**Background**

We repair and replace large composite parts at customers' sites: covers, ducts, tooling. Today we ship broken parts home. We want our own robotic arm 3D printing cell, which prints nylon with continuous fibre, and which we can move from job to job. Our 19-inch rack, already in use, holds controller, drives and supplies.

**Goals**

- Build space of 1 x 1 x 1 m.
- Arm reach of 1,100 mm to the wrist centre, and a payload of 10 kg at the tool flange, print head included.
- The head turns at least 300° each way at the flange while it prints.
- Feeds 1.75 mm filament and 0.4 mm fibre tow, cuts the tow by itself, and melts nylon with its heater at 280 °C.
- Takes our fixtures, which use M8 on a 50.8 mm grid.
- Cost of no more than €45,000 a cell, without the rack.

**Constraints**

- 40 cells a year.
- Parked, with its cables, the cell fits a bay 2.6 m square and 2.6 m high.
- It rolls on a workshop floor and can be craned in one piece. Mass: 700 kg at most.
- It also goes by van: no frame piece over 2.3 m long, or over 40 kg, which two people carry.
- The rack takes 230 V single phase, 2 kW. It gives a 320 V DC bus, 24 V and air at 6 bar.
- Tool flange to ISO 9409-1-31.5-4-M5.
- Indoor use in dusty workshops; the arm is protected to IP54.
- The maker is a general machine-building shop. There is no budget for dies or moulds, and two fitters with hand tools put up the frame.

**Design reasoning**

**1. What the arm has to hold**

Upper arm and forearm are 560 and 515 mm, with offsets of 25 mm at the shoulder and 35 mm at the elbow: 25 + 560 + √(515² + 35²) = 1,101 mm to the wrist centre. The flange lies 80 mm further. Stretched level, 10 kg there puts 10 x 9.81 x 1.155 = 113 N m on the shoulder. With the links' own weight I estimate 240 to 270 N m. This is the case that sizes the large drives.

**2. Where the arm hangs**

- *Overhead, under the frame's hub.* The shoulder would lie at 2,120 - 400 = 1,720 mm, which is 1,497 mm above the plate. Arm and head in one straight line reach about 1,390 mm, so the nozzle never touches the plate; an upper arm 0.12 m longer, as the build space needs, would only graze it.
- *Standing beside the plate.* Gravity stays off the first axis, but half the plate and half the arm's foot keep the shoulder at least 714 mm from the plate's centre line.
- *Sideways on a post, chosen.* The shoulder comes to 574 mm from that line, already over the plate, and the deck stays clear.

The price is that A1 lies level and carries the arm's weight, so it gets the same motor size and ratio as A2.

**3. A frame that goes into a van**

A welded frame 2,030 mm square breaks the 40 kg limit, so the frame is bolted. All members are 90 mm square S235 tube with a 6 mm wall, which gives an M10 thread four turns: the joint plates bolt straight into the tube, without nuts inside. The longest beam is 2,030 mm and weighs about 30 kg. Three posts stand 120° apart, and three equal top beams tie them at a hub. Four levelling casters and three lifting eyes move the cell whole.

**4. The plate**

It is 6061, 1,220 mm square, with 24 x 24 holes at 50.8 mm. At 8 mm it weighs about 31 kg; at 12 mm it would weigh 47 kg and be too heavy to carry. So thin a plate needs support: two ties under its front part cut the free span from 880 to 510 mm. Holes over the tubes are tapped M8. Most others are 9 mm, for bolt and nut.

**5. Clamping the arm to its post**

Two 12 mm S355 plates squeeze the post between four M10 x 140 bolts that pass beside it, so the post needs no holes there. At 22 N m each bolt pulls about 12 kN. Ribs stand 0.5 mm off the post's sides. If the clamp slips under A1's peak of 459 N m, they catch it with 459 / 0.27 = 1.7 kN.

**6. Six joints from three motor sizes**

Strain wave units bring their own output bearing, and A1 and A4 can be hollow for cables. A planetary gear has more backlash. The motors are frameless stators in turned housings: one size for A1 and A2, one for A3, one for A4 to A6. That serves the cost aim.

| Axis | Ratio | Rated, N m | Needed, N m |
|---|---|---|---|
| A1, A2 | 120 | 275 | 240 to 270 |
| A3 | 120 | 120 | 90 to 100 |
| A4, A5 | 80, 100 | 32, 34 | 17 (10 kg, 175 mm from the wrist) |
| A6 | 50 | 19 | about 8 |

A1's bearing takes 580 N m of tilting. The load gives 131 N m, and the links up to 225 more by estimate. A2 to A5 each get a second bearing at a distance from the gear's own.

**7. Housings without dies**

At 40 a year a die never pays, and milling the links from solid wastes most of the block. Links and covers are A356 sand castings with walls of about 7 mm in the links, 1.5° of draft and 2.5 mm of stock on machined faces. The upper arm is split into arm, cover and ear, so that the elbow can go in between. Small shells are printed in ASA.

**8. Lines through the arm and past the wrist**

The harness runs through the hollow A1 and A4 drives and both trunnions. Its worst twist is at A2: 118° on 355 mm, or 332° a metre against the cable's 360.

Loose lines would wind round the wrist by 300° each way, and the slack for that would hang in the head's way. The A6 gear has a solid 8 mm input. So a bought rotary union with slip rings sits between flange and head. It adds 50 mm, which costs A5 another 10 x 9.81 x 0.05 = 5 N m. From the forearm on, supply and air are flexed only by A5, in free arches.

**9. Two strands into one nozzle**

Filament and tow have a feeder each. A sprung lever presses the idler on with up to 50 N, and a thumb opens it. Polymer enters the fibre's way by a cross channel; a thin needle leads the tow through the melt to the nozzle's cone. A turning drum shears the tow: 75 N at 4 mm is 0.3 N m, and the servo gives 0.5. The heater block is brass, since 6061 loses its temper at 280 °C. Titanium heat breaks keep the heat down there.

**Making**

- Tube: sawn, drilled and tapped in jigs, powder coated.
- Joint plates, bracket, head plates and build plate: laser-cut. The inner bracket plate is faced and reamed after welding.
- Castings: milled, with bearing bores and pilots finished to size.
- Wrist body: milled from a block. Motor housings, shafts, adapter and bushes: turned.
- Bought: gears, stators, brakes, resolvers, bearings, belts, rotary union, casters, valves, plugs, fence with its gate switch.

**Assembly and service**

1. Build the six motors on the bench; join the first four to their gears.
2. Bolt up the base and lay the plate; add posts, top beams and hub.
3. Fit the A1 drive to the arm's base and clamp the base to its post.
4. Add the column, the upper arm with the elbow, then the forearm, wrist and belts, laying the harness as the links close.
5. Slide on the rotary union, then the finished head, held by four M5 x 75 screws reached through its front plate.

The head comes off by the same four screws, once its plug and three air tubes are pulled; the screws also hold the rotary union. Spools lift out by hand-turned axles, and a hatch opens on the A4 motor's plugs.

**Check against the brief**

- Reach 1,100 mm: met, 1,101 mm.
- Payload 10 kg: to be tested. A1 and A2 have little margin by estimate, and perhaps none with the head's centre 95 mm beyond the flange, which adds 9 N m: up to 279 N m against 275, so the larger drives named below must cover this load too. A further 10 kg on top of the head would exceed the present drives' rating.
- Build space 1 m cube: **missed**. Centred on the plate, its farthest bottom corner lies 1.48 m from the shoulder, against 1.39 m for arm and head. A longer arm would cure it, at more torque. I won't release the cell until the upper arm has grown by more than 1.20 - 1.08 = 0.12 m, which the wrist lacks at that corner with the nozzle pointing down, and A1 and A2 have larger drives, which add weight and cost. The cube's top lies above the shoulder, so it must still be checked that the arm clears a full-sized part.
- Head turn: to be tested. The flange turns ±350°, but at large A5 angles the head can meet the forearm or the arches of its lines. The posts lie within reach too; software must keep the head clear. The arm also sweeps far past the frame, about 1,390 + 25 = 1,415 mm round the shoulder and more once the upper arm has grown, so no cell may run without its portable fence. The fence comes with each cell, is 2 m high and stands at least 0.6 m outside the sweep, and further out at the gate if the measured stopping time asks for it. Its gate switch is wired in series with the rack's stop button and cuts the drives.
- Filament, tow, cutting and 280 °C: to be tested.
- Fixture grid: met, M8 at 50.8 mm.
- Bay: met, about 2.35 x 2.05 m and 2.34 m high with the cable loop, against 2.6 m each way.
- Rolling and craning: to be tested. Each caster is rated for 500 kg and each lifting eye for 1 t.
- Mass: met by estimate, 550 to 580 kg of the 700 allowed; the tube alone is 22 m x 15.3 kg/m = 336 kg.
- Frame pieces: met, 2,030 mm of 2,300 and 31 kg of 40. Putting them up with two fitters and hand tools: to be tested; the joints are M10 bolts at 25 N m.
- Supply 2 kW: to be tested. At rated torque and full speed the A1 and A2 motors give 2.9 N m at 6,000 and 4,500 rpm, or 1.8 + 1.4 kW before their own losses, so the controller must limit the sum of all axes and the heater. The rack's 320 V, 24 V and 6 bar suit the motors, the head and the rotary union, whose air ways take 10 bar.
- Flange: met, M5 threads on a 31.5 mm circle with a 40 mm spigot and a 5 mm pin hole, as ISO 9409-1-31.5-4-M5 asks.
- IP54: to be tested. Lip seals, sealed gears, gaskets and a sealed seam serve it. Bare joints at the connector box and the shoulder's covers would let dust and splashes in, so each of these covers has a gasket of 1 mm EPDM, as the forearm's have, and the box has two: against the base and under its connector plate. The idle ear's joint to the column and the base floor are still bare in the model, and need sealant before the test.
- €45,000: not costed. Sand castings, one tube section and shared motors serve it; the sum must include the larger drives, the fence, and the castings' patterns and core boxes, which are needed although dies and moulds are not.

Still to be worked out are the upper arm's new length with its castings and harness, the torque that this puts on A1 and A2, and the drives that carry it. The model still has the short upper arm and the smaller A1 and A2 drives, and doesn't show the fence or its gate switch yet.

design.py (build123d, millimetres) builds the pieces and their assembly, and ends with product, the parts list, where each made piece names the folder of its shop programs. Part 1 of 7:

FILE: design.py
"""Robotic 3D printing cell: a six-axis arm of 1,100 mm reach, bolted sideways to one post of a tube frame."""

import math
from bisect import bisect
from collections import defaultdict
from contextlib import contextmanager
from dataclasses import dataclass, replace
from functools import cache
from itertools import accumulate

from build123d import *


# ---------------------------------------------------------------- standard sizes

PITCH = {2: 0.4, 2.5: 0.45, 3: 0.5, 4: 0.7, 5: 0.8, 6: 1, 8: 1.25, 10: 1.5, 12: 1.75, 20: 2.5}
CLEAR = {2: 2.4, 2.5: 2.9, 3: 3.4, 4: 4.5, 5: 5.5, 6: 6.6, 8: 9, 10: 11, 12: 13.5, 20: 22}
CAP_HEAD = {2: 3.8, 2.5: 4.5, 3: 5.5, 4: 7, 5: 8.5, 6: 10, 8: 13, 10: 16}  # ISO 4762
COUNTERBORE = {2: 4.4, 2.5: 5.5, 3: 6.5, 4: 8, 5: 10, 6: 11, 8: 15, 10: 18}
PRESS = 0.02  # a pressed ring over its seat
BEARING_FIT = 0.006  # k5: a shaft over the bore of a small ball bearing
FINE = 1  # pitch of M8x1 cartridges, M10x1 air fittings and M12x1 sockets
BARE = 0.3  # depth of the spot face under an earth lug, which is masked from the coat
HUB_FLAT, PIN_FLAT = 0.8, 0.5  # depth of the driving flats: on the hollow motor shafts, and on solid shafts
SLIP = 0.04  # a pilot or a glued seat under its bore
BOND = 0.03  # play of a bearing ring that is set in retaining compound
TRUNNION_FIT, END_GAP = 0.02, 1  # g6: a trunnion under the bore of its bearing; and the room between its shoulder and that bearing
LEAD = 0.5  # lead-in chamfers
EDGE_BREAK = 0.3  # on the cut edges of pieces that are too long for the tumbler
STOCK = 2.5  # on cast faces that are machined
CUTTER = 20  # the end mill that faces and bores the castings
DRAFT = 1.5
FROM_BELOW = (Align.CENTER, Align.CENTER, Align.MIN)


def ring(pcd, count, start=0.0, centre=(0, 0)):
    """Points evenly spaced on a pitch circle."""
    turns = [math.radians(start + 360 * k / count) for k in range(count)]
    return [(centre[0] + pcd / 2 * math.cos(t), centre[1] + pcd / 2 * math.sin(t)) for t in turns]


def pairs(points):
    """Each point and its mirror image across the x axis."""
    return [(x, side * y) for x, y in points for side in ((1, -1) if y else (1,))]


def about(centre, points):
    return [(centre[0] + x, centre[1] + y) for x, y in points]


def corners(x, y):
    return pairs([(x, y), (-x, y)])


# ---------------------------------------------------------------- frame sizes

TUBE, TUBE_R = 90, 9
TUBE_WALL = 6  # tapped for the frame bolts, which are tightened to 25 N m
HALF = TUBE / 2
BASE_SIDE = 2030
RAIL = BASE_SIDE / 2 - HALF  # centre line of the four outer beams
CASTER_HEIGHT, CASTER_T, PLATE_T, CHEEK_T = 113, 12, 10, 8
BEAM_Z = CASTER_HEIGHT + CASTER_T + HALF
DECK = BEAM_Z + HALF  # top of the base
POST_TURN = 30  # the front posts face the middle of the base
POST_Y = round(RAIL * math.tan(math.radians(POST_TURN)))
POST_FOOT, POST_TOP = 232, 2130
POST_LENGTH = POST_TOP - POST_FOOT
ARCH_WIDTH, ARCH_HEIGHT = 56, 104
SAW_GAP = 1  # a beam that lies between two others is this much short
TIE_X, TIE_LENGTH, CROSS_LENGTH, TOP_LENGTH = 300, RAIL - TUBE - SAW_GAP, 2 * RAIL - TUBE - SAW_GAP, 1030
BOLT, GAUGE = 10, 22  # frame bolts, and their distance from a tube's centre line
CORNER_LEG, CORNER_OUT = 160, 40
CORNER_ROW = [(-135, GAUGE), (-135, -GAUGE), (-80, GAUGE), (-80, -GAUGE), (-25, GAUGE)]  # along a beam from the corner, and outward
CASTER_AT, CASTER_STEM, STEM_LENGTH = (-36, -36), 12, 11.5
FIVE, TEE_AT, FOOT_AT, HUB_AT = corners(33, GAUGE) + [(0, 0)], 113, 124, 198  # a group of five bolts, and where its middle lies on each plate
TEE_BAR, TEE_STEM, TEE_WIDTH = 120, 170, 80
TEE_ROW = [(x, GAUGE) for x in (-100, -72, -44, 44, 72, 100)]
TEE_FIVE = [(y, TEE_AT + x) for x, y in FIVE]
SPARE_TEE_X, SPARE_FIVE_X = 610, 713  # unused threads, for other layouts of the base
FOOT_LENGTH, FOOT_WIDTH, FOOT_WAIST, FOOT_END = 350, 136, 120, 80
FOOT_FIVE = [(FOOT_AT + x, y) for x, y in FIVE]
CHEEK_WIDTH, CHEEK_HEIGHT, CHEEK_ROWS, CHEEK_EYE = 76, 120, (28, 102), 14
SHIM_T = 1  # on each side of a post in its foot, picked to suit the tube
HEAD_WIDTH, HEAD_DOWN, HEAD_UP, HEAD_ARM = 80, 98, 170, 142  # post head plate, from the top of the post
HEAD_POST_ROWS, HEAD_BEAM_ROWS, HEAD_SPARE_ROWS = (-80, -24), (68, 124), (100, 156)
HUB_REACH, HUB_TIP = 320, 130
HUB_FIVE = [(HUB_AT + x, y) for x, y in FIVE]
EYE_AT, EYE_THREAD = 80, 20
BED_SIDE, BED_T, BED_PITCH, BED_HOLES, BED_THREAD = 1220, 8, 50.8, 24, 8
BED_CORNER = 2
BED_Y = (BED_SIDE - BASE_SIDE) / 2
BED_LINES = [round((k - (BED_HOLES - 1) / 2) * BED_PITCH, 1) for k in range(BED_HOLES)]
BED_EYES = corners(BED_LINES[-2], BED_LINES[-2])
BED_STUDS = [(BED_LINES[column], BED_LINES[row]) for row, columns in enumerate(((11,), (10, 11, 12), (3, 4, 6, 7, 15, 16, 19), (5, 6, 18), (5,))) for column in columns]
BEAM_SCREWS, TIE_SCREWS = (-8 * BED_PITCH, 8 * BED_PITCH), (-280, 0, 280)  # the plate's screws, from the middle of a beam and of a tie
BED_SCREWS = [(x, y) for x in BEAM_SCREWS for y in (-RAIL, 0)] + [(x, y - RAIL / 2) for x in (-TIE_X, TIE_X) for y in TIE_SCREWS]
SHEET_T = 0.5
BRACKET_HEIGHT, BRACKET_WIDTH, BRACKET_T, RIB_LENGTH, RIB_HEIGHT = 295, 235, 12, 270, 34
BRACKET_BOLTS = (124, 98)
A1_HEIGHT = 1104
POST_EARTH = POST_LENGTH / 2 - 40
ENTRY_T, ENTRY_Z, RACK_CABLES = 12, -27, {"motor": (17, -17), "data": (8, 1), "tool": (7, 13), "air": (6, 24)}  # at the mouth of the top beam: diameter, and place across it

# ---------------------------------------------------------------- arm sizes

SHOULDER_HEIGHT, SHOULDER_OFFSET, UPPER_ARM, ELBOW_OFFSET, FOREARM, WRIST = 400, 25, 560, 35, 515, 80
POSE = {"A1": 130, "A2": -58.5, "A3": 54, "A4": -45, "A5": 52, "A6": -35}
RANGES = {"A1": (-170, 170), "A2": (-190, 45), "A3": (-120, 156), "A4": (-185, 185), "A5": (-120, 120), "A6": (-350, 350)}
WALL = 7  # castings
FORK, BARREL = 55, 53  # half widths of the two forks and of what turns in them

FOOT_SIZE, FOOT_T, FOOT_BOLTS, FOOT_PINS = (209, 207), 20, (83, 83), [(0, 92), (0, -92)]
BASE_D, BASE_HEIGHT, A1_SEAT = 200, 208, 179
PAD_X, PAD_WIDTH, PAD_Z = -124, 160, (10, 194)  # the face that carries the connector box
BOX_DEPTH, BOX_WALL, BOX_LID_T, BOX_SLOPE = 58, 4, 6, 22
BOX_SCREWS = corners(68, 68)
BOX_Z = 91  # middle of the connector plate
STOP_R, STOP_PIN, STOP_JACKET, STOP_ROOT = 84, 12, 16, 22
BUFFERS, BUFFER_THREAD, BUFFER_STUD = {"Buffer": (15, 14), "Low buffer": (15, 6), "Tall buffer": (25, 28)}, 6, 8  # each is met just past the end of a range, before metal meets
MASTERING = {"A1": 0, "A2": -90, "A3": 90, "A4": 0, "A5": 0, "A6": 0}  # here each cartridge stands over its notch, and the two marks of A6 are in line
GAUGE_THREAD, NOTCH = 8, (3, 0.5)
DOWEL_LENGTHS = {4: 8, 5: 12, 6: 16}  # half is pressed into a link, and half slides into its gear's output

# Skins: x, middle y, half depth, lowest z, highest z, fullness
COLUMN_ROWS = ((209, 0, 101, -101, 101, 2), (236, 0, 101, -101, 101, 2), (275, -6, 96, -104, 104, 2.9), (320, -16, 87, -114, 114, 5.4), (360, -23, 81, -120, 120, 8.5), (SHOULDER_HEIGHT, -SHOULDER_OFFSET, 79, -120, 120, 9.5))
LINK_ROWS = ((0, 0, 79, -BARREL, BARREL, 12), (70, 0, 73, -BARREL, BARREL, 12), (170, 0, 66, -BARREL, 54, 10), (240, 0, 64, -55, 63, 9), (320, 0, 62, -66, 80, 9), (400, 0, 63, -85, 99, 10), (480, 0, 66, -100, 105, 11), (UPPER_ARM, 0, 68, -104, 106, 11))
NECK_ROWS = ((-20, 8, 52, -44, 44, 2.6), (30, 24, 58, -50, 50, 2.3), (65, 33, 54, -52, 52, 2), (93, ELBOW_OFFSET, 52, -52, 52, 2))
FOREARM_ROWS = ((92, 0, 52, -52, 52, 2), (135, 0, 52, -53, 53, 2.1), (200, 0, 50, -59, 59, 3.2), (260, 0, 49, -62.5, 62.5, 4.3), (400, 0, 49, -63, 63, 4.5), (FOREARM, 0, 49, -63, 63, 4.5))
CAP_ROWS = ((468, 0, 34, -13, 13, 2.4), (515, 0, 50, -18, 18, 2.4), (UPPER_ARM, 0, 59, -20, 20, 2.4))

COLUMN_FOOT, COLUMN_FLOOR, SADDLE, LEDGE = 210, 247, 280, 236  # along A1
SADDLE_EDGE, SADDLE_SLOPE = 39, 45
EAR_FACE, COVER_FROM = 94, 262
SHOULDER = (SHOULDER_OFFSET, SHOULDER_HEIGHT)
EAR_BOLTS, EAR_PINS, EAR_BOLT_SEAT = [(-64, 251), (-61, 270), (57, 251)], [(38, 267)], -68
EAR_WINDOW, EAR_EARTH = (-42, 22, 251, 273), (24, 300, -61)
A2_SEAT, A3_SEAT, A4_SEAT = 24, 28, 140  # faces that the motor flanges bear on
SEAM = ((266, -12.5), (310, -15.5), (360, -24), (420, -39), (485, -FORK))  # between link arm and link cover
SEAM_FLAT, SEAM_PAD = -12, -22
LINK_SCREWS, LINK_PAD_SCREWS, LINK_PINS = pairs([(-65, 0), (0, 65), (130, 55), (250, 51)]), pairs([(335, 45)]), [(65, 60), (190, -53)]
PIN_POSITION = 0.04  # the zone of the reamed pin holes between link arm and link cover
CROTCH, SCOOPS = 425, ((-90, 146), (-28, 2), (20, 0), (90, 32))  # across the link: y, and how far the foot of the fork falls back
EAR_ROOT, LINK_EAR_BOLTS, LINK_EAR_PINS, LINK_EAR_SEAT, LINK_EAR_RECESS = 295, pairs([(328, 42), (384, 40)]), pairs([(356, 42)]), 67, 20
CAP_FACE, CAP_SEAT, CAP_SCREWS = 102, 4, pairs([(482, 31), (545, 45), (600, 24)])
ELBOW_R, NECK_END, NECK_D, NECK_BLEND = 67, 92, 80, 12
NECK_TRACK, NECK_RELIEF = 84, 79.5  # under the A4 seal, and ahead of the bearing's seat, so that seal and bearing slide on untouched
SLEEVE_START, SIDE, SIDE_FROM = 93, 39.5, 181  # forearm: its mouth, its two flat sides and where they begin
WRIST_FORK, WRIST_CROTCH, WRIST_HALF, WRIST_R, WRIST_NOSE = 33.5, 453, 31.5, 38, 44
SIDE_SCREWS, SIDE_SEAT = pairs([(225, 38), (312, 38), (380, 38), (464, 38)]), 45.5
BELT_PITCH, PULLEY_TEETH, BELT_WIDTH, BELT_Z = 5, 24, 6, 52.5
BELT_SLIDE = 1  # each way: a belt is tightened by sliding its motor
BELTS = {"A5": 340, "A6": 600}
MOTOR_X = {axis: FOREARM - (length - BELT_PITCH * PULLEY_TEETH) / 2 for axis, length in BELTS.items()}
VALVE_X, GASKET_T, GASKET_GAP = 339, 1, 0.8
OUTLET_SEAT, TOOL_OUTLET_X, AIR_OUTLETS = 47.5, 316, (338, 356, 374)
INPUT_D, MITRE_TEETH, MITRE_MODULE, MITRE_HUB, MITRE_SCREW = 8, 20, 1, (16, 19), 15.5
MITRE_SHIM = (INPUT_D, 14, 0.5)  # DIN 988, behind each mitre gear: picked by depth gauge, so that the cones meet within 0.05
OIL_PLUG = 6  # thread and length
LIP_GRIP, TRACK_RELIEF = 0.8, 0.1  # of a hub seal or shaft seal on its track; and of a rotor shaft's track under its bearing's bore
FLANGE_PCD, FLANGE_SPIGOT, FLANGE_BORE, FLANGE_D = 31.5, 40, 20, 56  # ISO 9409-1-31.5-4-M5


@dataclass(frozen=True)
class Gear:
    """A bought strain wave unit with its output bearing. z = 0 is the back of its flange, the output looks along +z.."""

    name: str
    ratio: int
    flange: tuple  # diameter, thickness
    nose: tuple  # diameter, length
    output: float
    race: float  # width of the crossed roller bearing
    cup: float  # flexspline diameter
    bolts: tuple  # pitch circle, count, thread, first angle
    output_bolts: tuple
    dowel: tuple  # in the output: diameter, pitch circle, angle
    shaft: float
    grams: tuple  # circular spline, outer and inner ring, flexspline, wave generator
    rating: str
    recess: float = 0  # centres it on a motor
    hub: float = 0  # the motor's shaft reaches this far in
    bore: float = 0  # of a hollow unit: takes the cable sleeve
    seal: tuple = ()  # of a hollow unit: sits in the output, and runs on the hardened and ground nose of the wave generator
    oil: tuple = ()  # angles of the two plugs in the output
    stub: float = 0  # an input shaft of its own reaches back this far
    shoulder: float = 0  # and has its shoulder this far back
    back: tuple = (0, 0)  # rear pilot: diameter, length
    proud: float = 4  # the output, over the nose

    @property
    def nose_end(self):
        return self.flange[1] + self.nose[1]

    @property
    def face(self):
        return self.nose_end + self.proud

    @property
    def bolted_through_nose(self):
        return self.nose[0] > self.bolts[0]

    @property
    def cup_end(self):
        return self.nose_end - self.race

    @property
    def seal_floor(self):
        """The seal is sunk clear of the flexspline."""
        return self.cup_end + self.seal[2] + 1

    @property
    def oil_ports(self):
        return [ring(self.output_bolts[0], 1, angle)[0] for angle in self.oil]

    @property
    def dowel_at(self):
        return ring(self.dowel[1], 1, self.dowel[2])

    def ring(self, output=False, centre=(0, 0)):
        pcd, count, _, start = self.output_bolts if output else self.bolts
        return ring(pcd, count, start, centre)


GEAR_A1 = Gear(
    "32 hollow", 120, (147, 14), (142, 24), 100, 16, 78, (132, 12, 6, 15), (56, 8, 8, 22.5), (6, 56, 0), 34, (1200, 1400, 1250, 100, 300),
    "for oil, with two ports, 7000 rpm, 281 N m average, 459 peak, 580 tilting", recess=88, hub=13, bore=28, seal=(35, 42, 4), oil=(180, 270), proud=10,
)
GEAR_32 = Gear("32", 120, (138, 14), (113, 30), 80, 14, 78, (125, 8, 6, 22.5), (56, 8, 8, 22.5), (6, 56, 0), 34, (1100, 860, 840, 100, 300), "4800 rpm, 281 N m average, 459 peak", recess=88, hub=13)
GEAR_25 = Gear("25", 120, (107, 12), (86, 24), 62, 12, 60, (96, 8, 5, 22.5), (46, 8, 6, 22.5), (6, 46, 0), 19, (540, 350, 400, 60, 150), "5600 rpm, 140 N m average, 217 peak", recess=68, hub=11)
GEAR_17 = Gear("17", 80, (79, 8), (63, 27), 50, 10, 43, (71, 6, 4, 0), (38, 6, 4, 0), (5, 38, 90), 24, (210, 200, 200, 30, 60), "hollow, 7300 rpm, 35 N m average, 56 peak", recess=50, hub=17.5, bore=19, seal=(24, 30, 4))
GEAR_A5 = Gear("20 flat", 100, (79, 8), (62, 14), 46, 7, 48, (71, 6, 4, 0), (32, 6, 4, 30), (5, 32, 0), INPUT_D, (200, 90, 170, 30, 70), "sealed, 6500 rpm, 34 N m average, 57 peak", stub=9.5)
GEAR_A6 = Gear("17 cup", 50, (63, 9), (50, 6), 36, 4, 42, (56, 6, 3, 30), (12, 4, 4, 45), (4, 26, 22.5), INPUT_D, (270, 25, 70, 30, 60), "sealed, 7300 rpm, 26 N m average, 44 peak", stub=36, shoulder=WRIST_NOSE - MITRE_HUB[1] - MITRE_SHIM[2], back=(48, 16))
GEARS = (GEAR_A1, GEAR_32, GEAR_25, GEAR_17, GEAR_A5, GEAR_A6)


@dataclass(frozen=True)
class Motor:
    """A servo built round a frameless stator. z = 0 is the front of its flange, the body lies toward -z.."""

    name: str
    gear: Gear
    flange_t: float
    body: float
    stator: tuple  # outside, bore, length over the windings
    bearing: tuple  # bore, outside, width
    seal: tuple
    bore: float
    brake: tuple  # diameter, length, pitch circle
    torque: float
    grams: tuple  # stator, rotor, brake, resolver
    wire: float  # its phases over their ETFE

    @property
    def stub(self):
        return self.gear.hub

    @property
    def front(self):
        """z of the front bearing's outer side."""
        return MOTOR_SPIGOT - self.seal[2] - 0.5

    @property
    def floor(self):
        return self.front - self.bearing[2] - 0.5

    @property
    def windings(self):
        return self.floor - WINDING_GAP, self.floor - WINDING_GAP - self.stator[2]

    @property
    def stack(self):
        return self.windings[0] - WINDING_HEAD, self.windings[1] + WINDING_HEAD

    @property
    def end(self):
        return self.windings[1] - WINDING_GAP - SHIELD_SPIGOT

    @property
    def washer(self):
        """z of the wave washer's seat."""
        return self.end + SHIELD_SPIGOT - self.bearing[2] - WASHER_ROOM

    @property
    def back(self):
        """z of the brake's seat."""
        return self.end - SHIELD_T

    @property
    def rim(self):
        return self.back - PILOT_DEPTH

    @property
    def tail(self):
        return self.back - self.brake[1] - RESOLVER_LENGTH

    @property
    def shield_ring(self):
        return ring((self.body + self.stator[0]) / 2, 4, 45)

    @property
    def brake_ring(self):
        return ring(self.brake[2], 3, 90)

    @property
    def lead_r(self):
        return self.brake[0] / 2 + SOCKET_SIZE[0] / 2 + 0.1


MOTOR_SPIGOT, SHIELD_T, SHIELD_SPIGOT, PILOT_DEPTH, RESOLVER_LENGTH, WAVE_Z = 2, 6, 4, 1.5, 14, 3
WASHER_ROOM, WASHER_T, WASHER_WIDTH, WASHER_WAVES = 1.5, 0.4, 2.75, 4  # the wave washer behind each rear bearing
WINDING_HEAD, WINDING_GAP = 7, 2  # the gap is the least air between the 320 V windings and the case
LEAD_BUSH_BORE, SOCKET_SPIGOT = 4.2, 3
LEAD_HOLE, SOCKET_SIZE, PLUG_HEIGHT, SOCKET_TURNS = 5, (6.6, 10.5, 9), 7, {"Power": 0, "Signal": -90}  # two rows of three poles at 3 mm
LARGE = Motor("L", GEAR_32, 8, 98, (85, 52, 40), (35, 47, 7), (35, 42, 4), 29, (64, 21, 56), 2.9, (560, 130, 420, 130), 1.8)
MEDIUM = Motor("M", GEAR_25, 7, 81, (69, 42, 31), (20, 32, 7), (20, 26, 4), 0, (52, 16, 44), 1.25, (270, 110, 210, 70), 1.6)
SMALL = Motor("S", GEAR_17, 6, 62, (50, 36, 26), (25, 37, 7), (25, 32, 4), 20, (48, 16, 43), 0.54, (110, 25, 160, 60), 1.4)
BASE_MOTOR = replace(LARGE, gear=GEAR_A1)
IDLE_A2, IDLE_A3, IDLE_A4, IDLE_A5, INPUT_BEARING = (90, 115, 13), (80, 100, 10), (NECK_D, 96, 8), (40, 52, 7), (8, 16, 5)  # 61818, 61816, K08008, 61808, 688
SEAL_32, SEAL_25, SEAL_A4 = (113, 128, 8), (86, 100, 7), (NECK_TRACK, IDLE_A4[1], 7)
SLEEVE_WALL, BUSH_GRIP, BUSH_LENGTH, SHAFT_PLUG_T = 0.5, 3, 8, 5
CLAMPS = {"Base": (27, 27, 14), "Ear": (27, 27, 3), "Link": (63, 7.5, 2), "Elbow": (26, 13, 3), "Forearm": (18, 18, 21), "Tube": (13, 6.5, 3)}  # width, height, and lift over the seat
CLAMP_FOOT, ELBOW_FOOT = 3, [(0, 21), (0, -21)]  # the elbow clamp's foot lies along its cables

# ---------------------------------------------------------------- rotary union sizes: z out of the flange

UNION_D, UNION_T, UNION_HUB, UNION_BODY, UNION_COLLAR = 84, 50, 50, (3, 31), (32, 45)  # it takes the head's air and current across A6; ISO 9409-1-31.5-4-M5 on both faces
UNION_PAD, UNION_INLETS = (60, 48, 20), (21, 5, -8, -21)  # the pad's width, face and length; across it: the supply, then the three air ways
UNION_SEAT, UNION_OUTLETS = 41, (106, 84, 64, 44)  # the same four on the collar: the radius of their seats, and their angles
UNION_PIN_SLOT = (6, 5.02, 16)  # for the flange's dowel: length, width and depth
UNION_SOCKET, UNION_PLUG_D, UNION_THREAD = (12, 10), 15, (5, 6)  # M12 sockets and M5 ports
UNION_MOUTH, PLUG_REACH, ANGLED_REACH, ELBOW_REACH = 17, 42, 25, 20  # where a line leaves its plug or its elbow: over the pad, and along the line
TORQUE_PIN, TORQUE_PIN_AT, TORQUE_PIN_ROOT, TORQUE_SLOT = (6, 60), (-25, -26.5), 13, (6.2, 10)  # in a corner of the wrist's nose

# ---------------------------------------------------------------- head sizes: z out of the rotary union's tool face, y up

ADAPTER_D, ADAPTER_T, BACK_T, FRONT_Z, FRONT_T = 63, 10, 8, 78, 3
BACK_Z, HEAD_SPIGOT, SCREW_ACCESS = ADAPTER_T + BACK_T, (20, 6), 9.5
HEAD_X, BACK_Y, FRONT_Y = (-148, 72), (-135, 140), (-65, 137)
FIBRE_X, POLYMER_X, STRAND_Z = -38, -50, 30
SPACERS = [(x, y) for x in (-141, 65) for y in (-58, 130)]
SPOOLS, SPOOL_D, SPOOL_CORE, SPOOL_GAP, AXLE = [(-66, 95), (18, 90)], 80, 50, 1, (8, 65, 6)  # the axle's shoulder, its length and its thread
ROLLER_D, TYRE_D, IDLER, FEED_SIDE, FEED_HEIGHT, NEMA_17 = 12, 14, (3, 10, 4), 42, 18, 31
STRAND_OFFSET, IDLER_X = 7, 12.1  # from a feed motor's axis; without a strand the idler stops 1.1 short of the steel roller and 0.1 short of the tyre
FEEDERS = {"fibre": (FIBRE_X - STRAND_OFFSET, -48, 0), "polymer": (-82, -4, 180)}  # x, y, and which way its lever points
LEVER_PIVOT, LEVER_TAIL, LEVER_FLOOR, LEVER_T, LEVER_OPENS, FEED_END = (15, -8.5), (-2, 4, 46), 4.5, 5, 8, 34  # the tail: its two edges and its end
SPRING_AT, SPRING_D, SPRING_WIRE, SPRING_FREE, SPRING_FITTED, SPRING_SCREW = (29, 7.3), 4.5, 0.8, 17, 14, 5
COUPLER_LENGTH, SENSOR_LENGTH, TUBE_STOP = 9, 24, 10
SENSORS, SENSOR_BORES = {"fibre": "Tow sensor", "polymer": "Run-out switch"}, {"fibre": 0.8, "polymer": 2}
ROLLER_Z, ROLLER_SCREW = (-13, -3), -10.5  # from the face of its motor
CUTTER_X, CUTTER_Y = (-47, -14), (-106, -82)
CUTTER_WINDOW, CUTTER_PLATE_SCREWS, SPARE_HOLES = (-71, -13, -108, -80), [(x, y) for x in (-86, 2) for y in (-120, -86)], [(-127, -126), (46, -74)]
CUTTER_PLATE, CUTTER_PLATE_T = (-94, 10, -135, -76), 5
DRUM_D, DRUM_END, DRUM_HEAD, DRUM_SCREW, CUT_ANGLE, SERVO_SIZE, SERVO_SHAFT = 8, -41.5, (12, 7.5), -4, 32, (17, 56), 3
COOLER_X, COOLER_Y, BLOCK_DEPTH, FAN_Y, FAN_SIDE, FAN_HOLES, FAN_LIFT = (-70, -18), (-186, -118), 24, -160, 50, 40, 5
HEATER_X, HEATER_Y, HEATER_DEPTH, HEATER_AT, THERMISTOR_AT = (-58, -22), (-247, -195), 22, -28, (-44, 37)
NOZZLE_TIP, MELT_Y, THROAT_NECK, THROAT_BORES = -265, -210.5, 4.5, {"Fibre": 1, "Polymer": 2}
MELT_D, CROSS_D, NOZZLE_BORE, NOZZLE_LAND = 3, 2.5, 1, 1.5
NEEDLE_D, NEEDLE_BORE, NEEDLE_BACK = 1.2, 0.6, 4.5  # the fibre's needle ends this far behind the nozzle's tip
THROAT_THREAD, NOZZLE_THREAD, STAND_OFF = 6.5, 19.5, 0.5  # their lengths in the block; collars and hexagon stand off it, so that the ends butt
SEAT_D, SEAT_LENGTH, OVERFLOW_D, OVERFLOW_DROP = 4.9, 6, 2, 2  # the bushes that they butt on, and the cross hole under the top of the needle's
PLUG_THREAD, PLUG_NOSE = 3.5, (3.2, 2.5)  # the cross channel's plug
SOCK_WALL, SOCK_LIPS = 2, (2.5, 1.5)  # the lip hooks this far over the block's ends and sides
GRILLE_T = 1.5
FAN_PAD = (9, 1.5)
MANIFOLD_X, MANIFOLD_Y, MANIFOLD_T, PORT_X, PORTS = (-148, -112), (-22, 70), 32, -122, (56, 34, 12, -10)
GUARD_X, GUARD_T, GUARD_FEET, GUARD_POSTS = (82, 110), 3, (-45, 110), [(55, -64), (55, 48)]
TUBE_CLIP, CLIP_TURN, TUBE_CLAMP_X = (0, 28), -25, (-122, 47)
HEAD_BOARD, HEAD_BOARD_AT, RESOLVER_BOARD, BOARD_INSET, BOARD_LIFT = (84, 110), (-96, 60), (130, 70), 4, 8
RESOLVER_PLUGS, DATA_PLUG = {f"A{k + 1}": (17 * k - 42.5, 34) for k in range(6)}, (46, -24)
CONTACT_PLUGS = {"gauge": (31, -28), "spare": (21, -28)}
SUPPLY_CORES, SUPPLY_PITCH, CORE_D, CORE_BEND = ("red rubber", "black rubber", "white rubber", "blue rubber"), 3.96, 1.8, 10  # 24 V, ground and CAN on a JST VH plug
HEAD_PLUGS = {"supply": (0, -47), "polymer feed": (-22, 47), "fibre feed": (-6, 47), "thermistor": (9, 47), "heater": (23, 47), "air valve": (-29, 38), "cutter": (-17, 38), "fan": (-5, 38), "polymer run-out": (31, 10), "fibre run-out": (31, 0)}
BOARD_COVER, COVER_DEPTH, BOARD_COVER_WALL, BOARD_COVER_SCREWS, SUPPLY_GRIP = (92, 118), 33, 2, [(-96, 125), (-44, 40)], (11, -11)  # the grip's hole and its z


# ---------------------------------------------------------------- faces and plain solids


def level(z, x=0, y=0):
    """A face that looks along +z."""
    return Plane((x, y, z), x_dir=(1, 0, 0), z_dir=(0, 0, 1))


def under(z, x=0, y=0):
    """A face that looks along -z; its own y runs against the piece's."""
    return Plane((x, y, z), x_dir=(1, 0, 0), z_dir=(0, 0, -1))


def ahead(x, y=0, z=0):
    """A face that looks along +x; its own x is the piece's y."""
    return Plane((x, y, z), x_dir=(0, 1, 0), z_dir=(1, 0, 0))


def astern(x, y=0, z=0):
    """A face that looks along -x; its own x is the piece's y."""
    return Plane((x, y, z), x_dir=(0, 1, 0), z_dir=(-1, 0, 0))


def aloft(y, x=0, z=0):
    """A face that looks along +y."""
    return Plane((x, y, z), x_dir=(1, 0, 0), z_dir=(0, 1, 0))


def beneath(y, x=0, z=0):
    """A face that looks along -y."""
    return Plane((x, y, z), x_dir=(1, 0, 0), z_dir=(0, -1, 0))


def flipped(points):
    """Points of the xy plane, as an under() face counts them."""
    return [(x, -y) for x, y in points]


def rod(d, z0, z1, x=0, y=0, on=Plane.XY):
    return Solid.make_cylinder(d / 2, abs(z1 - z0), Plane(on.from_local_coords((x, y, min(z0, z1))), x_dir=on.x_dir, z_dir=on.z_dir))


def flat_of(d, depth, z0, z1):
    """What a flat toward +x takes off a shaft, or adds to the bore of its hub."""
    return rod(d + 0.5, z0, z1) & block(d / 2 - depth, d, -d, d, z0, z1)


def block(x0, x1, y0, y1, z0, z1):
    return Solid.make_box(abs(x1 - x0), abs(y1 - y0), abs(z1 - z0), Plane((min(x0, x1), min(y0, y1), min(z0, z1))))


def spun(profile, on=Plane.XY):
    """A solid of revolution from (diameter, z) corners."""
    outline = Wire.make_polygon([(d / 2, 0, z) for d, z in profile])
    return Solid.revolve(Face(outline), 360, Axis.Z).transform_shape(on.reverse_transform)


def lozenge(x0, x1, y0, y1, r, z=0):
    """A rectangular outline with round corners."""
    outline = Face(Wire.make_polygon([(x0, y0, z), (x1, y0, z), (x1, y1, z), (x0, y1, z)]))
    return outline.fillet_2d(r, outline.vertices()).outer_wire()


def turned(*profiles):
    """A piece revolved from (diameter, z) corners."""
    with BuildPart() as piece:
        with BuildSketch(Plane.XZ):
            for profile in profiles:
                Polygon(*[(d / 2, z) for d, z in profile], align=None)
        revolve(axis=Axis.Z)
    return piece.part


def sleeve(outside, inside, z0, z1):
    return [(inside, z0), (outside, z0), (outside, z1), (inside, z1)]


# ---------------------------------------------------------------- machined features: each is cut down from the face "on"


@dataclass
class Facing:
    """A flat face between x0, x1 and y0, y1; all that stands up to "high" above it goes."""

    name: str
    on: Plane
    x: tuple
    y: tuple
    high: float = 80
    cutter: float = CUTTER

    def solids(self, stock=0):
        x, y = (self.x[0] + stock, self.x[1] - stock), (self.y[0] + stock, self.y[1] - stock)
        floor, lean = lozenge(*x, *y, self.cutter / 2 + 0.5, stock), self.high * math.tan(math.radians(DRAFT))
        if stock:
            room = Solid.make_loft([floor, lozenge(x[0] - lean, x[1] + lean, y[0] - lean, y[1] + lean, self.cutter / 2 + 0.5, self.high)], ruled=True)
        else:
            room = Solid.extrude(Face(floor), (0, 0, self.high))
        return [room.transform_shape(self.on.reverse_transform)]


@dataclass
class Slot:
    """A slot with round ends from a to b, through a wall."""

    name: str
    on: Plane
    a: tuple
    b: tuple
    width: float
    depth: float
    cutter: float = CUTTER

    def solids(self, stock=0):
        with BuildPart() as slot:
            with BuildSketch(self.on.offset(2 * stock)):
                SlotCenterPoint((Vector(self.a) + Vector(self.b)) / 2, self.b, self.width - 2 * stock)
            extrude(amount=-self.depth - 3 * stock)
        return slot.solids()


@dataclass
class Boring:
    """A round pocket; with "island" a spigot stays in its middle. A fit gets a finish cut and a lead-in."""

    name: str
    on: Plane
    d: float
    depth: float
    fit: bool = False
    island: float = 0
    through: bool = False
    cutter: float = CUTTER
    lead: float = LEAD

    def solids(self, stock=0):
        lead, d, floor = self.lead * self.fit * (not stock), self.d - 2 * stock, -self.depth + stock * (-1 if self.through else 1)
        top = 2 * STOCK if stock else 0.01
        if self.island:
            inner = self.island + 2 * stock
            wall = [(d, floor), (d, top), (inner - 2 * lead, top), (inner - 2 * lead, 0), (inner, -lead), (inner, floor)]
        else:
            wall = [(0, floor), (d, floor), (d, -lead), (d + 2 * lead, 0), (d + 2 * lead, top), (0, top)]
        return [spun(list(dict.fromkeys(wall)), self.on)]


@dataclass
class Drilling:
    """Holes of diameter d: plain, reamed, flat-bottomed, or tapped "thread" deep. "sink" is a countersink's diameter; "above" is metal over the face."""

    name: str
    on: Plane
    points: list
    d: float
    depth: float
    thread: float = 0
    ream: bool = False
    flat: bool = False
    sink: float = 0
    above: float = 0
    fine: float = 0  # the pitch, if it isn't the coarse one

    @property
    def pitch(self):
        return self.fine or PITCH[self.d]

    @property
    def drill(self):
        return round(self.d - self.pitch, 2) if self.thread else (round(self.d - 0.2, 1) if self.d <= 13 else self.d - 0.25) if self.ream else self.d

    @property
    def point(self):
        return 0 if self.flat else self.drill / 2 * math.tan(math.radians(31))

    def solids(self, stock=0):
        sized = self.thread or (self.depth - 1 if self.ream else self.depth)
        mouth = [(self.sink, self.above), (self.sink, 0), (self.d, (self.d - self.sink) / 2)] if self.sink else [(self.d, self.above)]
        wall = [(0, self.above), *mouth, (self.d, -sized), (self.drill, -sized), (self.drill, -self.depth), (0, -self.depth - self.point)]
        return [spun(list(dict.fromkeys(wall)), Plane(self.on.from_local_coords(p), x_dir=self.on.x_dir, z_dir=self.on.z_dir)) for p in self.points]


def tapped(name, on, points, m, thread, through=False, fine=0):
    """Threads "thread" deep with three pitches of drilled hole under them, or right through a wall of that thickness."""
    pitch = fine or PITCH[m]
    return Drilling(name, on, points, m, round(thread + (2 * through + 3) * pitch, 1), thread=thread + 2 * pitch * through, fine=fine)


def shaft_flat(name, d, depth, z0, z1):
    """A flat toward +x on a shaft along z; one of z0 and z1 lies well beyond the shaft's end."""
    return Facing(name, ahead(d / 2 - depth), (-d / 2 - 8, d / 2 + 8), (z0, z1), high=depth + 1, cutter=10)


def clearance(name, on, points, m, depth):
    return Drilling(name, on, points, CLEAR[m], depth + 0.5)


def counterbores(name, on, points, m, above):
    """Seats for socket heads at the face "on"."""
    return Drilling(name, on.offset(above), points, COUNTERBORE[m], above, flat=True)


def machined(blank, cuts):
    """The blank with its machined features, one after the other."""
    with BuildPart() as piece:
        add(blank)
        for cut in cuts:
            add(cut.solids(), mode=Mode.SUBTRACT)
    return piece.part


def threads(cuts):
    """The threads among these features, as the product lists them."""
    return [
        {"male": False, "d": c.d, "pitch": c.pitch, "from": list(c.on.from_local_coords((*p, 0))), "to": list(c.on.from_local_coords((*p, -c.thread)))}
        for c in cuts if getattr(c, "thread", 0) for p in c.points
    ]


# ---------------------------------------------------------------- sculpted skins


def quarter(x, y, half, high, n):
    """A quarter of a cross-section at x, from its widest line to its crown. n: 2 is an ellipse, 10 nearly square. The flank leans in by the draft."""
    lean = math.tan(math.radians(DRAFT)) * abs(high) * min(n - 2, 1)
    turns = [k * math.pi / 800 for k in range(401)]
    rise = [math.sin(t) ** (2 / n) for t in turns]
    fine = [Vector(x, y + math.copysign(abs(half) - lean * r, half) * (math.cos(t) ** (2 / n) if r < 1 else 0), high * r) for t, r in zip(turns, rise)]
    run = [0, *accumulate((b - a).length for a, b in zip(fine, fine[1:]))]
    spots = [(bisect(run, s := run[-1] * k / 14) - 1, s) for k in range(1, 14)]
    points = [fine[0], *(fine[i] + (fine[i + 1] - fine[i]) * ((s - run[i]) / (run[i + 1] - run[i])) for i, s in spots), fine[-1]]
    ways = [Vector(0, -math.copysign(lean, half), high), Vector(0, -half, 0)]
    return Edge.make_spline(points, [w.normalized() * (run[-1] / 14) for w in ways], parameters=list(range(15)), scale=False)


def evenly(rows, step=25):
    """Rows at even steps, on curves that pass through the given ones without overshoot."""
    gaps = [b[0] - a[0] for a, b in zip(rows, rows[1:])]
    rates = [[(v - u) / h for u, v in zip(a, b)] for a, b, h in zip(rows, rows[1:], gaps)]
    slopes = [rates[0], *([2 * p * q / (p + q) if p * q > 0 else 0 for p, q in zip(a, b)] for a, b in zip(rates, rates[1:])), rates[-1]]
    count, out = max(round(sum(gaps) / step), 14), []
    for i in range(count + 1):
        x = rows[0][0] + sum(gaps) * i / count
        k = min(bisect([r[0] for r in rows], x), len(gaps)) - 1
        t, h = (x - rows[k][0]) / gaps[k], gaps[k]
        out.append([(1 + 2 * t) * (1 - t) ** 2 * a + t * (1 - t) ** 2 * h * p + t * t * (3 - 2 * t) * b + t * t * (t - 1) * h * q for a, b, p, q in zip(rows[k], rows[k + 1], slopes[k], slopes[k + 1])])
    return out


@cache
def skin(rows, wall=0, barrels=(False, False)):
    """A smooth body along x through rows (x, middle y, half depth, lowest z, highest z, n), or the room inside its wall. An end with a barrel turns round an axis along z."""
    rows = [(x, y, half - wall, z0 + wall, z1 - wall, n) for x, y, half, z0, z1, n in evenly(rows)]
    trunk = Solid.make_loft([Wire([quarter(x, y, side * half, high, n) for side, high in ((1, z1), (-1, z1), (-1, z0), (1, z0))]) for x, y, half, z0, z1, n in rows])
    faces = list(trunk.faces())
    for (x, y, *_), end, barrel, turn in zip((rows[0], rows[-1]), trunk.faces().filter_by(GeomType.PLANE).sort_by(Axis.X), barrels, (1, -1)):
        if barrel:
            faces.remove(end)
            faces += [Face.revolve(e, 180, Axis((x, y, 0), (0, 0, turn))) for e in end.edges() if e.center().Y > y]
    return Solid(Shell(faces))


# ---------------------------------------------------------------- frame


def wall_holes(name, on, points, m):
    return clearance(name, on, points, m, TUBE_WALL)


def wall_threads(name, on, points, m=BOLT):
    return tapped(name, on, points, m, TUBE_WALL, through=True)


def earth_stud(on, at, wall, through=True):
    """A bare spot face and its M5 thread."""
    return [Boring("earth spot face", on.shift_origin(on.from_local_coords(at)), 14, BARE, cutter=6), tapped("earth stud", on.offset(-BARE), [at], 5, wall - BARE, through)]


def tube(length, cuts, mitred=False):
    """Square tube along x, about its middle; +y is the long side of a mitred one."""
    with BuildPart() as beam:
        with BuildSketch(Plane.YZ):
            RectangleRounded(TUBE, TUBE, TUBE_R)
            RectangleRounded(TUBE - 2 * TUBE_WALL, TUBE - 2 * TUBE_WALL, TUBE_R - TUBE_WALL, mode=Mode.SUBTRACT)
        extrude(amount=length / 2 + HALF * mitred, both=True)
        for side in (1, -1) if mitred else ():
            split(bisect_by=Plane((side * length / 2, 0, 0), z_dir=(-side, 1, 0)))
    return machined(beam.part, cuts)


CORNER_ENDS = [(side * (RAIL + u), v) for side in (1, -1) for u, v in CORNER_ROW]
CORNER_HOLES = CORNER_ROW + [(v, u) for u, v in CORNER_ROW]
FOOT_HOLES = FOOT_FIVE + [(-x, y) for x, y in FOOT_FIVE]
TIE_ROWS = [(side * TIE_X + x, y) for side in (1, -1) for x, y in TEE_ROW]
BED_THREADS = wall_threads("build plate", level(HALF), [(x, 0) for x in BEAM_SCREWS], 5)
END_BEAM_CUTS = [
    wall_threads("corner, tee and foot plates", level(HALF), CORNER_ENDS + FOOT_HOLES + flipped(TIE_ROWS) + [(side * SPARE_TEE_X + x, -y) for side in (1, -1) for x, y in TEE_ROW]),
    wall_threads("caster and tee plates", under(-HALF), flipped(CORNER_ENDS) + TIE_ROWS),
    BED_THREADS,
    wall_holes("shanks of the plate's eyes", level(HALF), [(x, -y - BED_Y - RAIL) for x, y in BED_EYES if y < 0], BED_THREAD),
]
SIDE_BEAM_CUTS = [
    wall_threads("corner, tee and foot plates", level(HALF), CORNER_ENDS + flipped(TEE_ROW) + [(side * POST_Y + x, y) for side in (1, -1) for x, y in FOOT_HOLES]),
    wall_threads("caster plates", under(-HALF), flipped(CORNER_ENDS)),
]
CROSS_BEAM_CUTS = [
    wall_threads("tee plates", level(HALF), [(side * (middle + x), y) for side in (1, -1) for middle in (RAIL - TEE_AT, SPARE_FIVE_X) for x, y in FIVE]),
    wall_threads("tee plates under the ties", under(-HALF), pairs(TIE_ROWS)),
    BED_THREADS,
]
TIE_ENDS = [[(side * (RAIL / 2 - y), x) for x, y in TEE_FIVE] for side in (1, -1)]
TIE_CUTS = [wall_threads("rear tee plate", level(HALF), TIE_ENDS[0]), wall_threads("front tee plate", under(-HALF), TIE_ENDS[1])]
BED_TIE_CUTS = [wall_threads("tee plates", under(-HALF), TIE_ENDS[0] + TIE_ENDS[1]), wall_threads("build plate", level(HALF), [(x, 0) for x in TIE_SCREWS], 5)]
POST_ROWS = [DECK + PLATE_T + z - POST_FOOT - POST_LENGTH / 2 for z in CHEEK_ROWS] + [POST_LENGTH / 2 + z for z in HEAD_POST_ROWS]
POST_CUTS = [wall_threads("cheeks and head plates", on, pairs([(x, GAUGE) for x in POST_ROWS])) for on in (aloft(HALF), beneath(-HALF))]
POST_CUTS += earth_stud(level(HALF), (POST_EARTH, 0), TUBE_WALL)
POST_ARCHES = [Slot("foot arch", on, (-POST_LENGTH / 2, 0), (ARCH_HEIGHT - (ARCH_WIDTH + POST_LENGTH) / 2, 0), ARCH_WIDTH, TUBE_WALL + 1) for on in (level(HALF), under(-HALF))]
POST_RADII = (math.hypot(RAIL, POST_Y), RAIL)  # front and rear posts, from the hub
TOP_POST_X = HALF - TOP_LENGTH / 2  # the post's centre line on a top beam
TOP_HUB_HOLES = [(TOP_POST_X + radius - r, y) for radius in POST_RADII for r, y in HUB_FIVE]
TOP_BEAM_CUTS = [
    *(wall_threads("head plates", on, pairs([(TOP_POST_X + x, GAUGE) for x in HEAD_BEAM_ROWS])) for on in (aloft(HALF), beneath(-HALF))),
    *(wall_threads("hub plates", on, TOP_HUB_HOLES) for on in (level(HALF), under(-HALF))),
    wall_holes("lifting eye", level(HALF), [(TOP_POST_X + EYE_AT, 0)], EYE_THREAD),
]


def make_end_beam():
    return tube(2 * RAIL, END_BEAM_CUTS, mitred=True)


def make_side_beam():
    return tube(2 * RAIL, SIDE_BEAM_CUTS, mitred=True)


def make_cross_beam():
    return tube(CROSS_LENGTH, CROSS_BEAM_CUTS)


def make_tie():
    return tube(TIE_LENGTH, TIE_CUTS)


def make_bed_tie():
    """The ties run on under the build plate, and leave it a free span of 510.."""
    return tube(TIE_LENGTH, BED_TIE_CUTS)


def make_post():
    return tube(POST_LENGTH, POST_CUTS + POST_ARCHES)


def make_top_beam():
    return tube(TOP_LENGTH, TOP_BEAM_CUTS)

def plate(outline, radius, thickness, holes, windows=(), cuts=()):
    """A laser-cut plate on z = 0. outline: corners; radius: one for all, or one each; holes: {diameter: points}."""
    with BuildPart() as piece:
        with BuildSketch() as flat:
            Polygon(*outline, align=None)
            for corner, r in zip(outline, radius if isinstance(radius, tuple) else [radius] * len(outline)):
                if r:
                    fillet(flat.vertices().sort_by_distance(corner)[0], r)
            for window in windows:
                shape = Face(Wire.make_polygon(window))
                add(shape.fillet_2d(2, shape.vertices()), mode=Mode.SUBTRACT)
            for d, points in holes.items():
                with Locations(*points):
                    Circle(d / 2, mode=Mode.SUBTRACT)
        extrude(amount=thickness, dir=(0, 0, 1))
    return machined(piece.part, cuts)


def oblong(x0, x1, y0, y1):
    return [(x0, y0), (x1, y0), (x1, y1), (x0, y1)]


def centred(width, height):
    return oblong(-width / 2, width / 2, -height / 2, height / 2)


CASTER_PLATE_CUTS = [tapped("caster stem", under(0), flipped([CASTER_AT]), CASTER_STEM, CASTER_T, through=True)]


def make_corner_plate(thickness=PLATE_T, cuts=()):
    return plate(oblong(-CORNER_LEG, CORNER_OUT, -CORNER_LEG, CORNER_OUT), (30, 12, 12, 12), thickness, {CLEAR[BOLT]: CORNER_HOLES}, cuts=cuts)


def make_caster_plate():
    return make_corner_plate(CASTER_T, CASTER_PLATE_CUTS)


def make_cable_entry():
    """Split rubber plug that grips the cables in the mouth of the top beam."""
    with BuildPart() as entry:
        with BuildSketch():
            RectangleRounded(TUBE - 2 * TUBE_WALL, TUBE - 2 * TUBE_WALL, TUBE_R - TUBE_WALL)
            for d, across in RACK_CABLES.values():
                with Locations((across, ENTRY_Z)):
                    Circle(d / 2, mode=Mode.SUBTRACT)
        extrude(amount=ENTRY_T)
    return entry.part


def make_tee_plate():
    right = [(TEE_BAR, SAW_GAP), (TEE_BAR, HALF), (TEE_WIDTH / 2, HALF), (TEE_WIDTH / 2, TEE_STEM)]
    return plate(right + [(-x, y) for x, y in right[::-1]], (8, 8, 65, 10, 10, 65, 8, 8), PLATE_T, {CLEAR[BOLT]: TEE_ROW + TEE_FIVE})


def make_foot_plate():
    right = [(FOOT_WAIST / 2, -FOOT_WIDTH / 2), (FOOT_LENGTH / 2, -FOOT_END / 2), (FOOT_LENGTH / 2, FOOT_END / 2), (FOOT_WAIST / 2, FOOT_WIDTH / 2)]
    return plate(right + [(-x, -y) for x, y in right], 12, PLATE_T, {CLEAR[BOLT]: FOOT_HOLES})


CHEEK_HOLES = [(x, y) for x in (-GAUGE, GAUGE) for y in CHEEK_ROWS]
HEAD_PLATE_HOLES = [(x, y) for x in (-GAUGE, GAUGE) for y in HEAD_POST_ROWS] + [(x, HALF + y) for x in HEAD_BEAM_ROWS for y in (-GAUGE, GAUGE)]
HUB_TURNS = (90, -POST_TURN, 180 + POST_TURN)


def turned_by(points, angle):
    return [tuple(Vector(p).rotate(Axis.Z, angle))[:2] for p in points]


HUB_HOLES = [p for turn in HUB_TURNS for p in turned_by(HUB_FIVE, turn)]


def make_foot_cheek():
    return plate(oblong(-CHEEK_WIDTH / 2, CHEEK_WIDTH / 2, 0, CHEEK_HEIGHT), (0, 0, 10, 10), CHEEK_T, {CLEAR[BOLT]: CHEEK_HOLES, CHEEK_EYE: [(0, sum(CHEEK_ROWS) / 2)]})


def make_foot_shim():
    return plate(oblong(-CHEEK_WIDTH / 2, CHEEK_WIDTH / 2, POST_FOOT - DECK - PLATE_T, CHEEK_HEIGHT), 10, SHIM_T, {CLEAR[BOLT]: CHEEK_HOLES, CHEEK_EYE: [(0, sum(CHEEK_ROWS) / 2)]})


def make_head_plate():
    w = HEAD_WIDTH / 2
    outline = [(-w, -HEAD_DOWN), (w, -HEAD_DOWN), (w, HALF - w), (HEAD_ARM, HALF - w), (HEAD_ARM, HALF + w), (w, HALF + w), (w, HEAD_UP), (-w, HEAD_UP)]
    return plate(outline, 8, CHEEK_T, {CLEAR[BOLT]: HEAD_PLATE_HOLES, 9: [(x, y) for x in (-GAUGE, GAUGE) for y in HEAD_SPARE_ROWS]})


def make_hub_plate():
    outline = [p for turn in sorted(HUB_TURNS) for p in turned_by([(HUB_REACH, -HUB_TIP / 2), (HUB_REACH, HUB_TIP / 2)], turn)]
    return plate(outline, 15, PLATE_T, {CLEAR[BOLT]: HUB_HOLES})


BRACKET_CUTS = [Drilling("locating pins", level(BRACKET_T), FOOT_PINS, 8, BRACKET_T + 2, ream=True)]


def make_outer_bracket_plate(thickness=BRACKET_T, cuts=()):
    return plate(centred(BRACKET_HEIGHT, BRACKET_WIDTH), 5, thickness, {CLEAR[10]: corners(*BRACKET_BOLTS) + corners(*FOOT_BOLTS)}, cuts=cuts)


def make_bracket_plate():
    """Faced and reamed for the arm after its ribs are welded on."""
    return make_outer_bracket_plate(cuts=BRACKET_CUTS)


def make_bracket_rib():
    return plate(oblong(-RIB_LENGTH / 2, RIB_LENGTH / 2, 0, RIB_HEIGHT), (0, 0, 4, 4), CHEEK_T, {})


BED_FIXINGS = Drilling("fixing screws", level(BED_T), [(x, y - BED_Y) for x, y in BED_SCREWS], CLEAR[5], BED_T + 0.5, sink=11.4)
# The grid takes M8: by a thread over the tubes and for the eyes and studs, and elsewhere by a bolt and nut
BED_POINTS = [(x, y) for x in BED_LINES for y in BED_LINES]
BED_TAPS = [(x, y) for x, y in BED_POINTS if min(abs(abs(x) - TIE_X), abs(y + BED_Y), abs(y + BED_Y + RAIL)) < HALF or (x, y) in BED_STUDS + BED_EYES]
BED_GRID = tapped("fixture grid", level(BED_T), BED_TAPS, BED_THREAD, BED_T, through=True)
BED_CUTS = [BED_FIXINGS, BED_GRID]
SHEET_COLUMNS, SHEET_ROWS, SHEET_STEP = BED_LINES[12:18], BED_LINES[9:15], 2  # the last two columns are two rows longer


def bed_outline():
    return lozenge(-BED_SIDE / 2, BED_SIDE / 2, -BED_SIDE / 2, BED_SIDE / 2, BED_CORNER)


def make_build_plate(d=BED_THREAD, cuts=(BED_FIXINGS,)):
    with BuildPart() as bed:
        grid = [Wire.make_circle((d if p in BED_TAPS else CLEAR[BED_THREAD]) / 2, level(0, *p)) for p in BED_POINTS]
        extrude(Face(bed_outline(), grid), amount=BED_T, dir=(0, 0, 1))
    return machined(bed.part, cuts)


def make_print_sheet():
    margin = BED_PITCH / 2
    x0, x1, y0, y1, step = SHEET_COLUMNS[0] - margin, SHEET_COLUMNS[-1] + margin, SHEET_ROWS[0] - margin, SHEET_ROWS[-1] + margin, SHEET_STEP * BED_PITCH
    holes = [(x, y) for x in SHEET_COLUMNS for y in BED_LINES if y0 < y < y1 + step * (x > x1 - step)]
    return plate([(x0, y0), (x1, y0), (x1, y1 + step), (x1 - step, y1 + step), (x1 - step, y1), (x0, y1)], 2, SHEET_T, {CLEAR[BED_THREAD]: holes})


def make_eye_bolt(m, outside, inside, collar, shank):
    """DIN 580; the eye lies in the xz plane."""
    with BuildPart() as eye:
        Cone(collar / 2, 0.36 * collar, 0.7 * m, align=FROM_BELOW)
        with Locations(Pos(0, 0, outside / 2 + 1) * Rot(90, 0, 0)):
            Torus((outside + inside) / 4, (outside - inside) / 4)
        add(rod(m, -shank, 0))
    return eye.part


def make_lifting_eye():
    """A pear-shaped bail on a round foot; it lies in the xz plane."""
    r, bar, centre, lean = 30, 20, 74, math.radians(16)
    shoulder = Vector(r * math.cos(lean), 0, centre - r * math.sin(lean))
    root = shoulder - Vector(math.sin(lean), 0, math.cos(lean)) * 52
    with BuildPart() as eye:
        with BuildLine() as bail:
            Line(root, shoulder)
            ThreePointArc(shoulder, (0, 0, centre + r), (-shoulder.X, 0, shoulder.Z))
            Line((-shoulder.X, 0, shoulder.Z), (-root.X, 0, root.Z))
        with BuildSketch(Plane(root, z_dir=shoulder - root)):
            Circle(bar / 2)
        sweep(path=bail.wire())
        add(spun([(0, -30), (EYE_THREAD, -30), (EYE_THREAD, 0), (52, 0), (52, 22), (30, 42), (0, 42)]))
    return eye.part


WHEEL_D, WHEEL_WIDTH, WHEEL_TRAIL, CASTER_FOOT_X = 76, 32, -34, 34


def make_caster_body():
    """Levelling caster: z = 0 is the floor."""
    with BuildPart() as body:
        with BuildSketch(Plane.XZ):
            Polygon((-52, 22), (-14, 22), (0, 32), (70, 32), (70, 78), (40, CASTER_HEIGHT - 14), (-36, CASTER_HEIGHT - 14), (-56, 66), align=None)
        extrude(amount=36, both=True)
        fillet(body.edges().filter_by(Axis.Y), 12)
        fillet(body.faces().filter_by(Axis.Y).edges(), 9)
        add([rod(58, CASTER_HEIGHT - 15, CASTER_HEIGHT), rod(CASTER_STEM, CASTER_HEIGHT, CASTER_HEIGHT + STEM_LENGTH)])
        add([rod(WHEEL_D + 6, -WHEEL_WIDTH / 2 - 1, WHEEL_WIDTH / 2 + 1, on=aloft(0, WHEEL_TRAIL, WHEEL_D / 2)), block(14, 80, -40, 40, 56, 76), rod(16, 20, 60, CASTER_FOOT_X)], mode=Mode.SUBTRACT)
        add(rod(10, -37, 37, on=aloft(0, WHEEL_TRAIL, WHEEL_D / 2)))
    return body.part


def make_caster_wheel():
    with BuildPart() as wheel:
        with Locations(aloft(0, WHEEL_TRAIL, WHEEL_D / 2)):
            Cylinder(WHEEL_D / 2, WHEEL_WIDTH)
            fillet(wheel.edges().filter_by(GeomType.CIRCLE), 5)
            Cylinder(5, WHEEL_WIDTH, mode=Mode.SUBTRACT)
    return wheel.part


def make_caster_foot():
    with BuildPart() as foot:
        add(spun([(0, 0), (56, 0), (56, 14), (40, 24), (16, 24), (16, 57), (0, 57)], level(0, CASTER_FOOT_X)))
        with BuildSketch(level(57, CASTER_FOOT_X)):
            Circle(19)
            with PolarLocations(19, 10):
                Circle(3, mode=Mode.SUBTRACT)
        extrude(amount=19)
    return foot.part


# ---------------------------------------------------------------- standard parts

KEY = {2.5: 2, 3: 2.5, 4: 3, 5: 4, 6: 5, 8: 6, 10: 8}
FLATS, NUT_HEIGHT = {4: 7, 10: 16, 12: 18, 20: 30}, {10: 8.4, 20: 18}


def make_screw(m, length):
    """ISO 4762."""
    head, tip = CAP_HEAD[m], min(0.12 * m, 0.6)
    with BuildPart() as screw:
        add(spun([(0, -length), (m - 2 * tip, -length), (m, tip - length), (m, 0), (head, 0), (head, 0.9 * m), (head - 0.18 * m, m), (0, m)]))
        with BuildSketch(level(m)):
            RegularPolygon(KEY[m] / 2, 6, major_radius=False)
        extrude(amount=-0.55 * m, mode=Mode.SUBTRACT)
    return screw.part
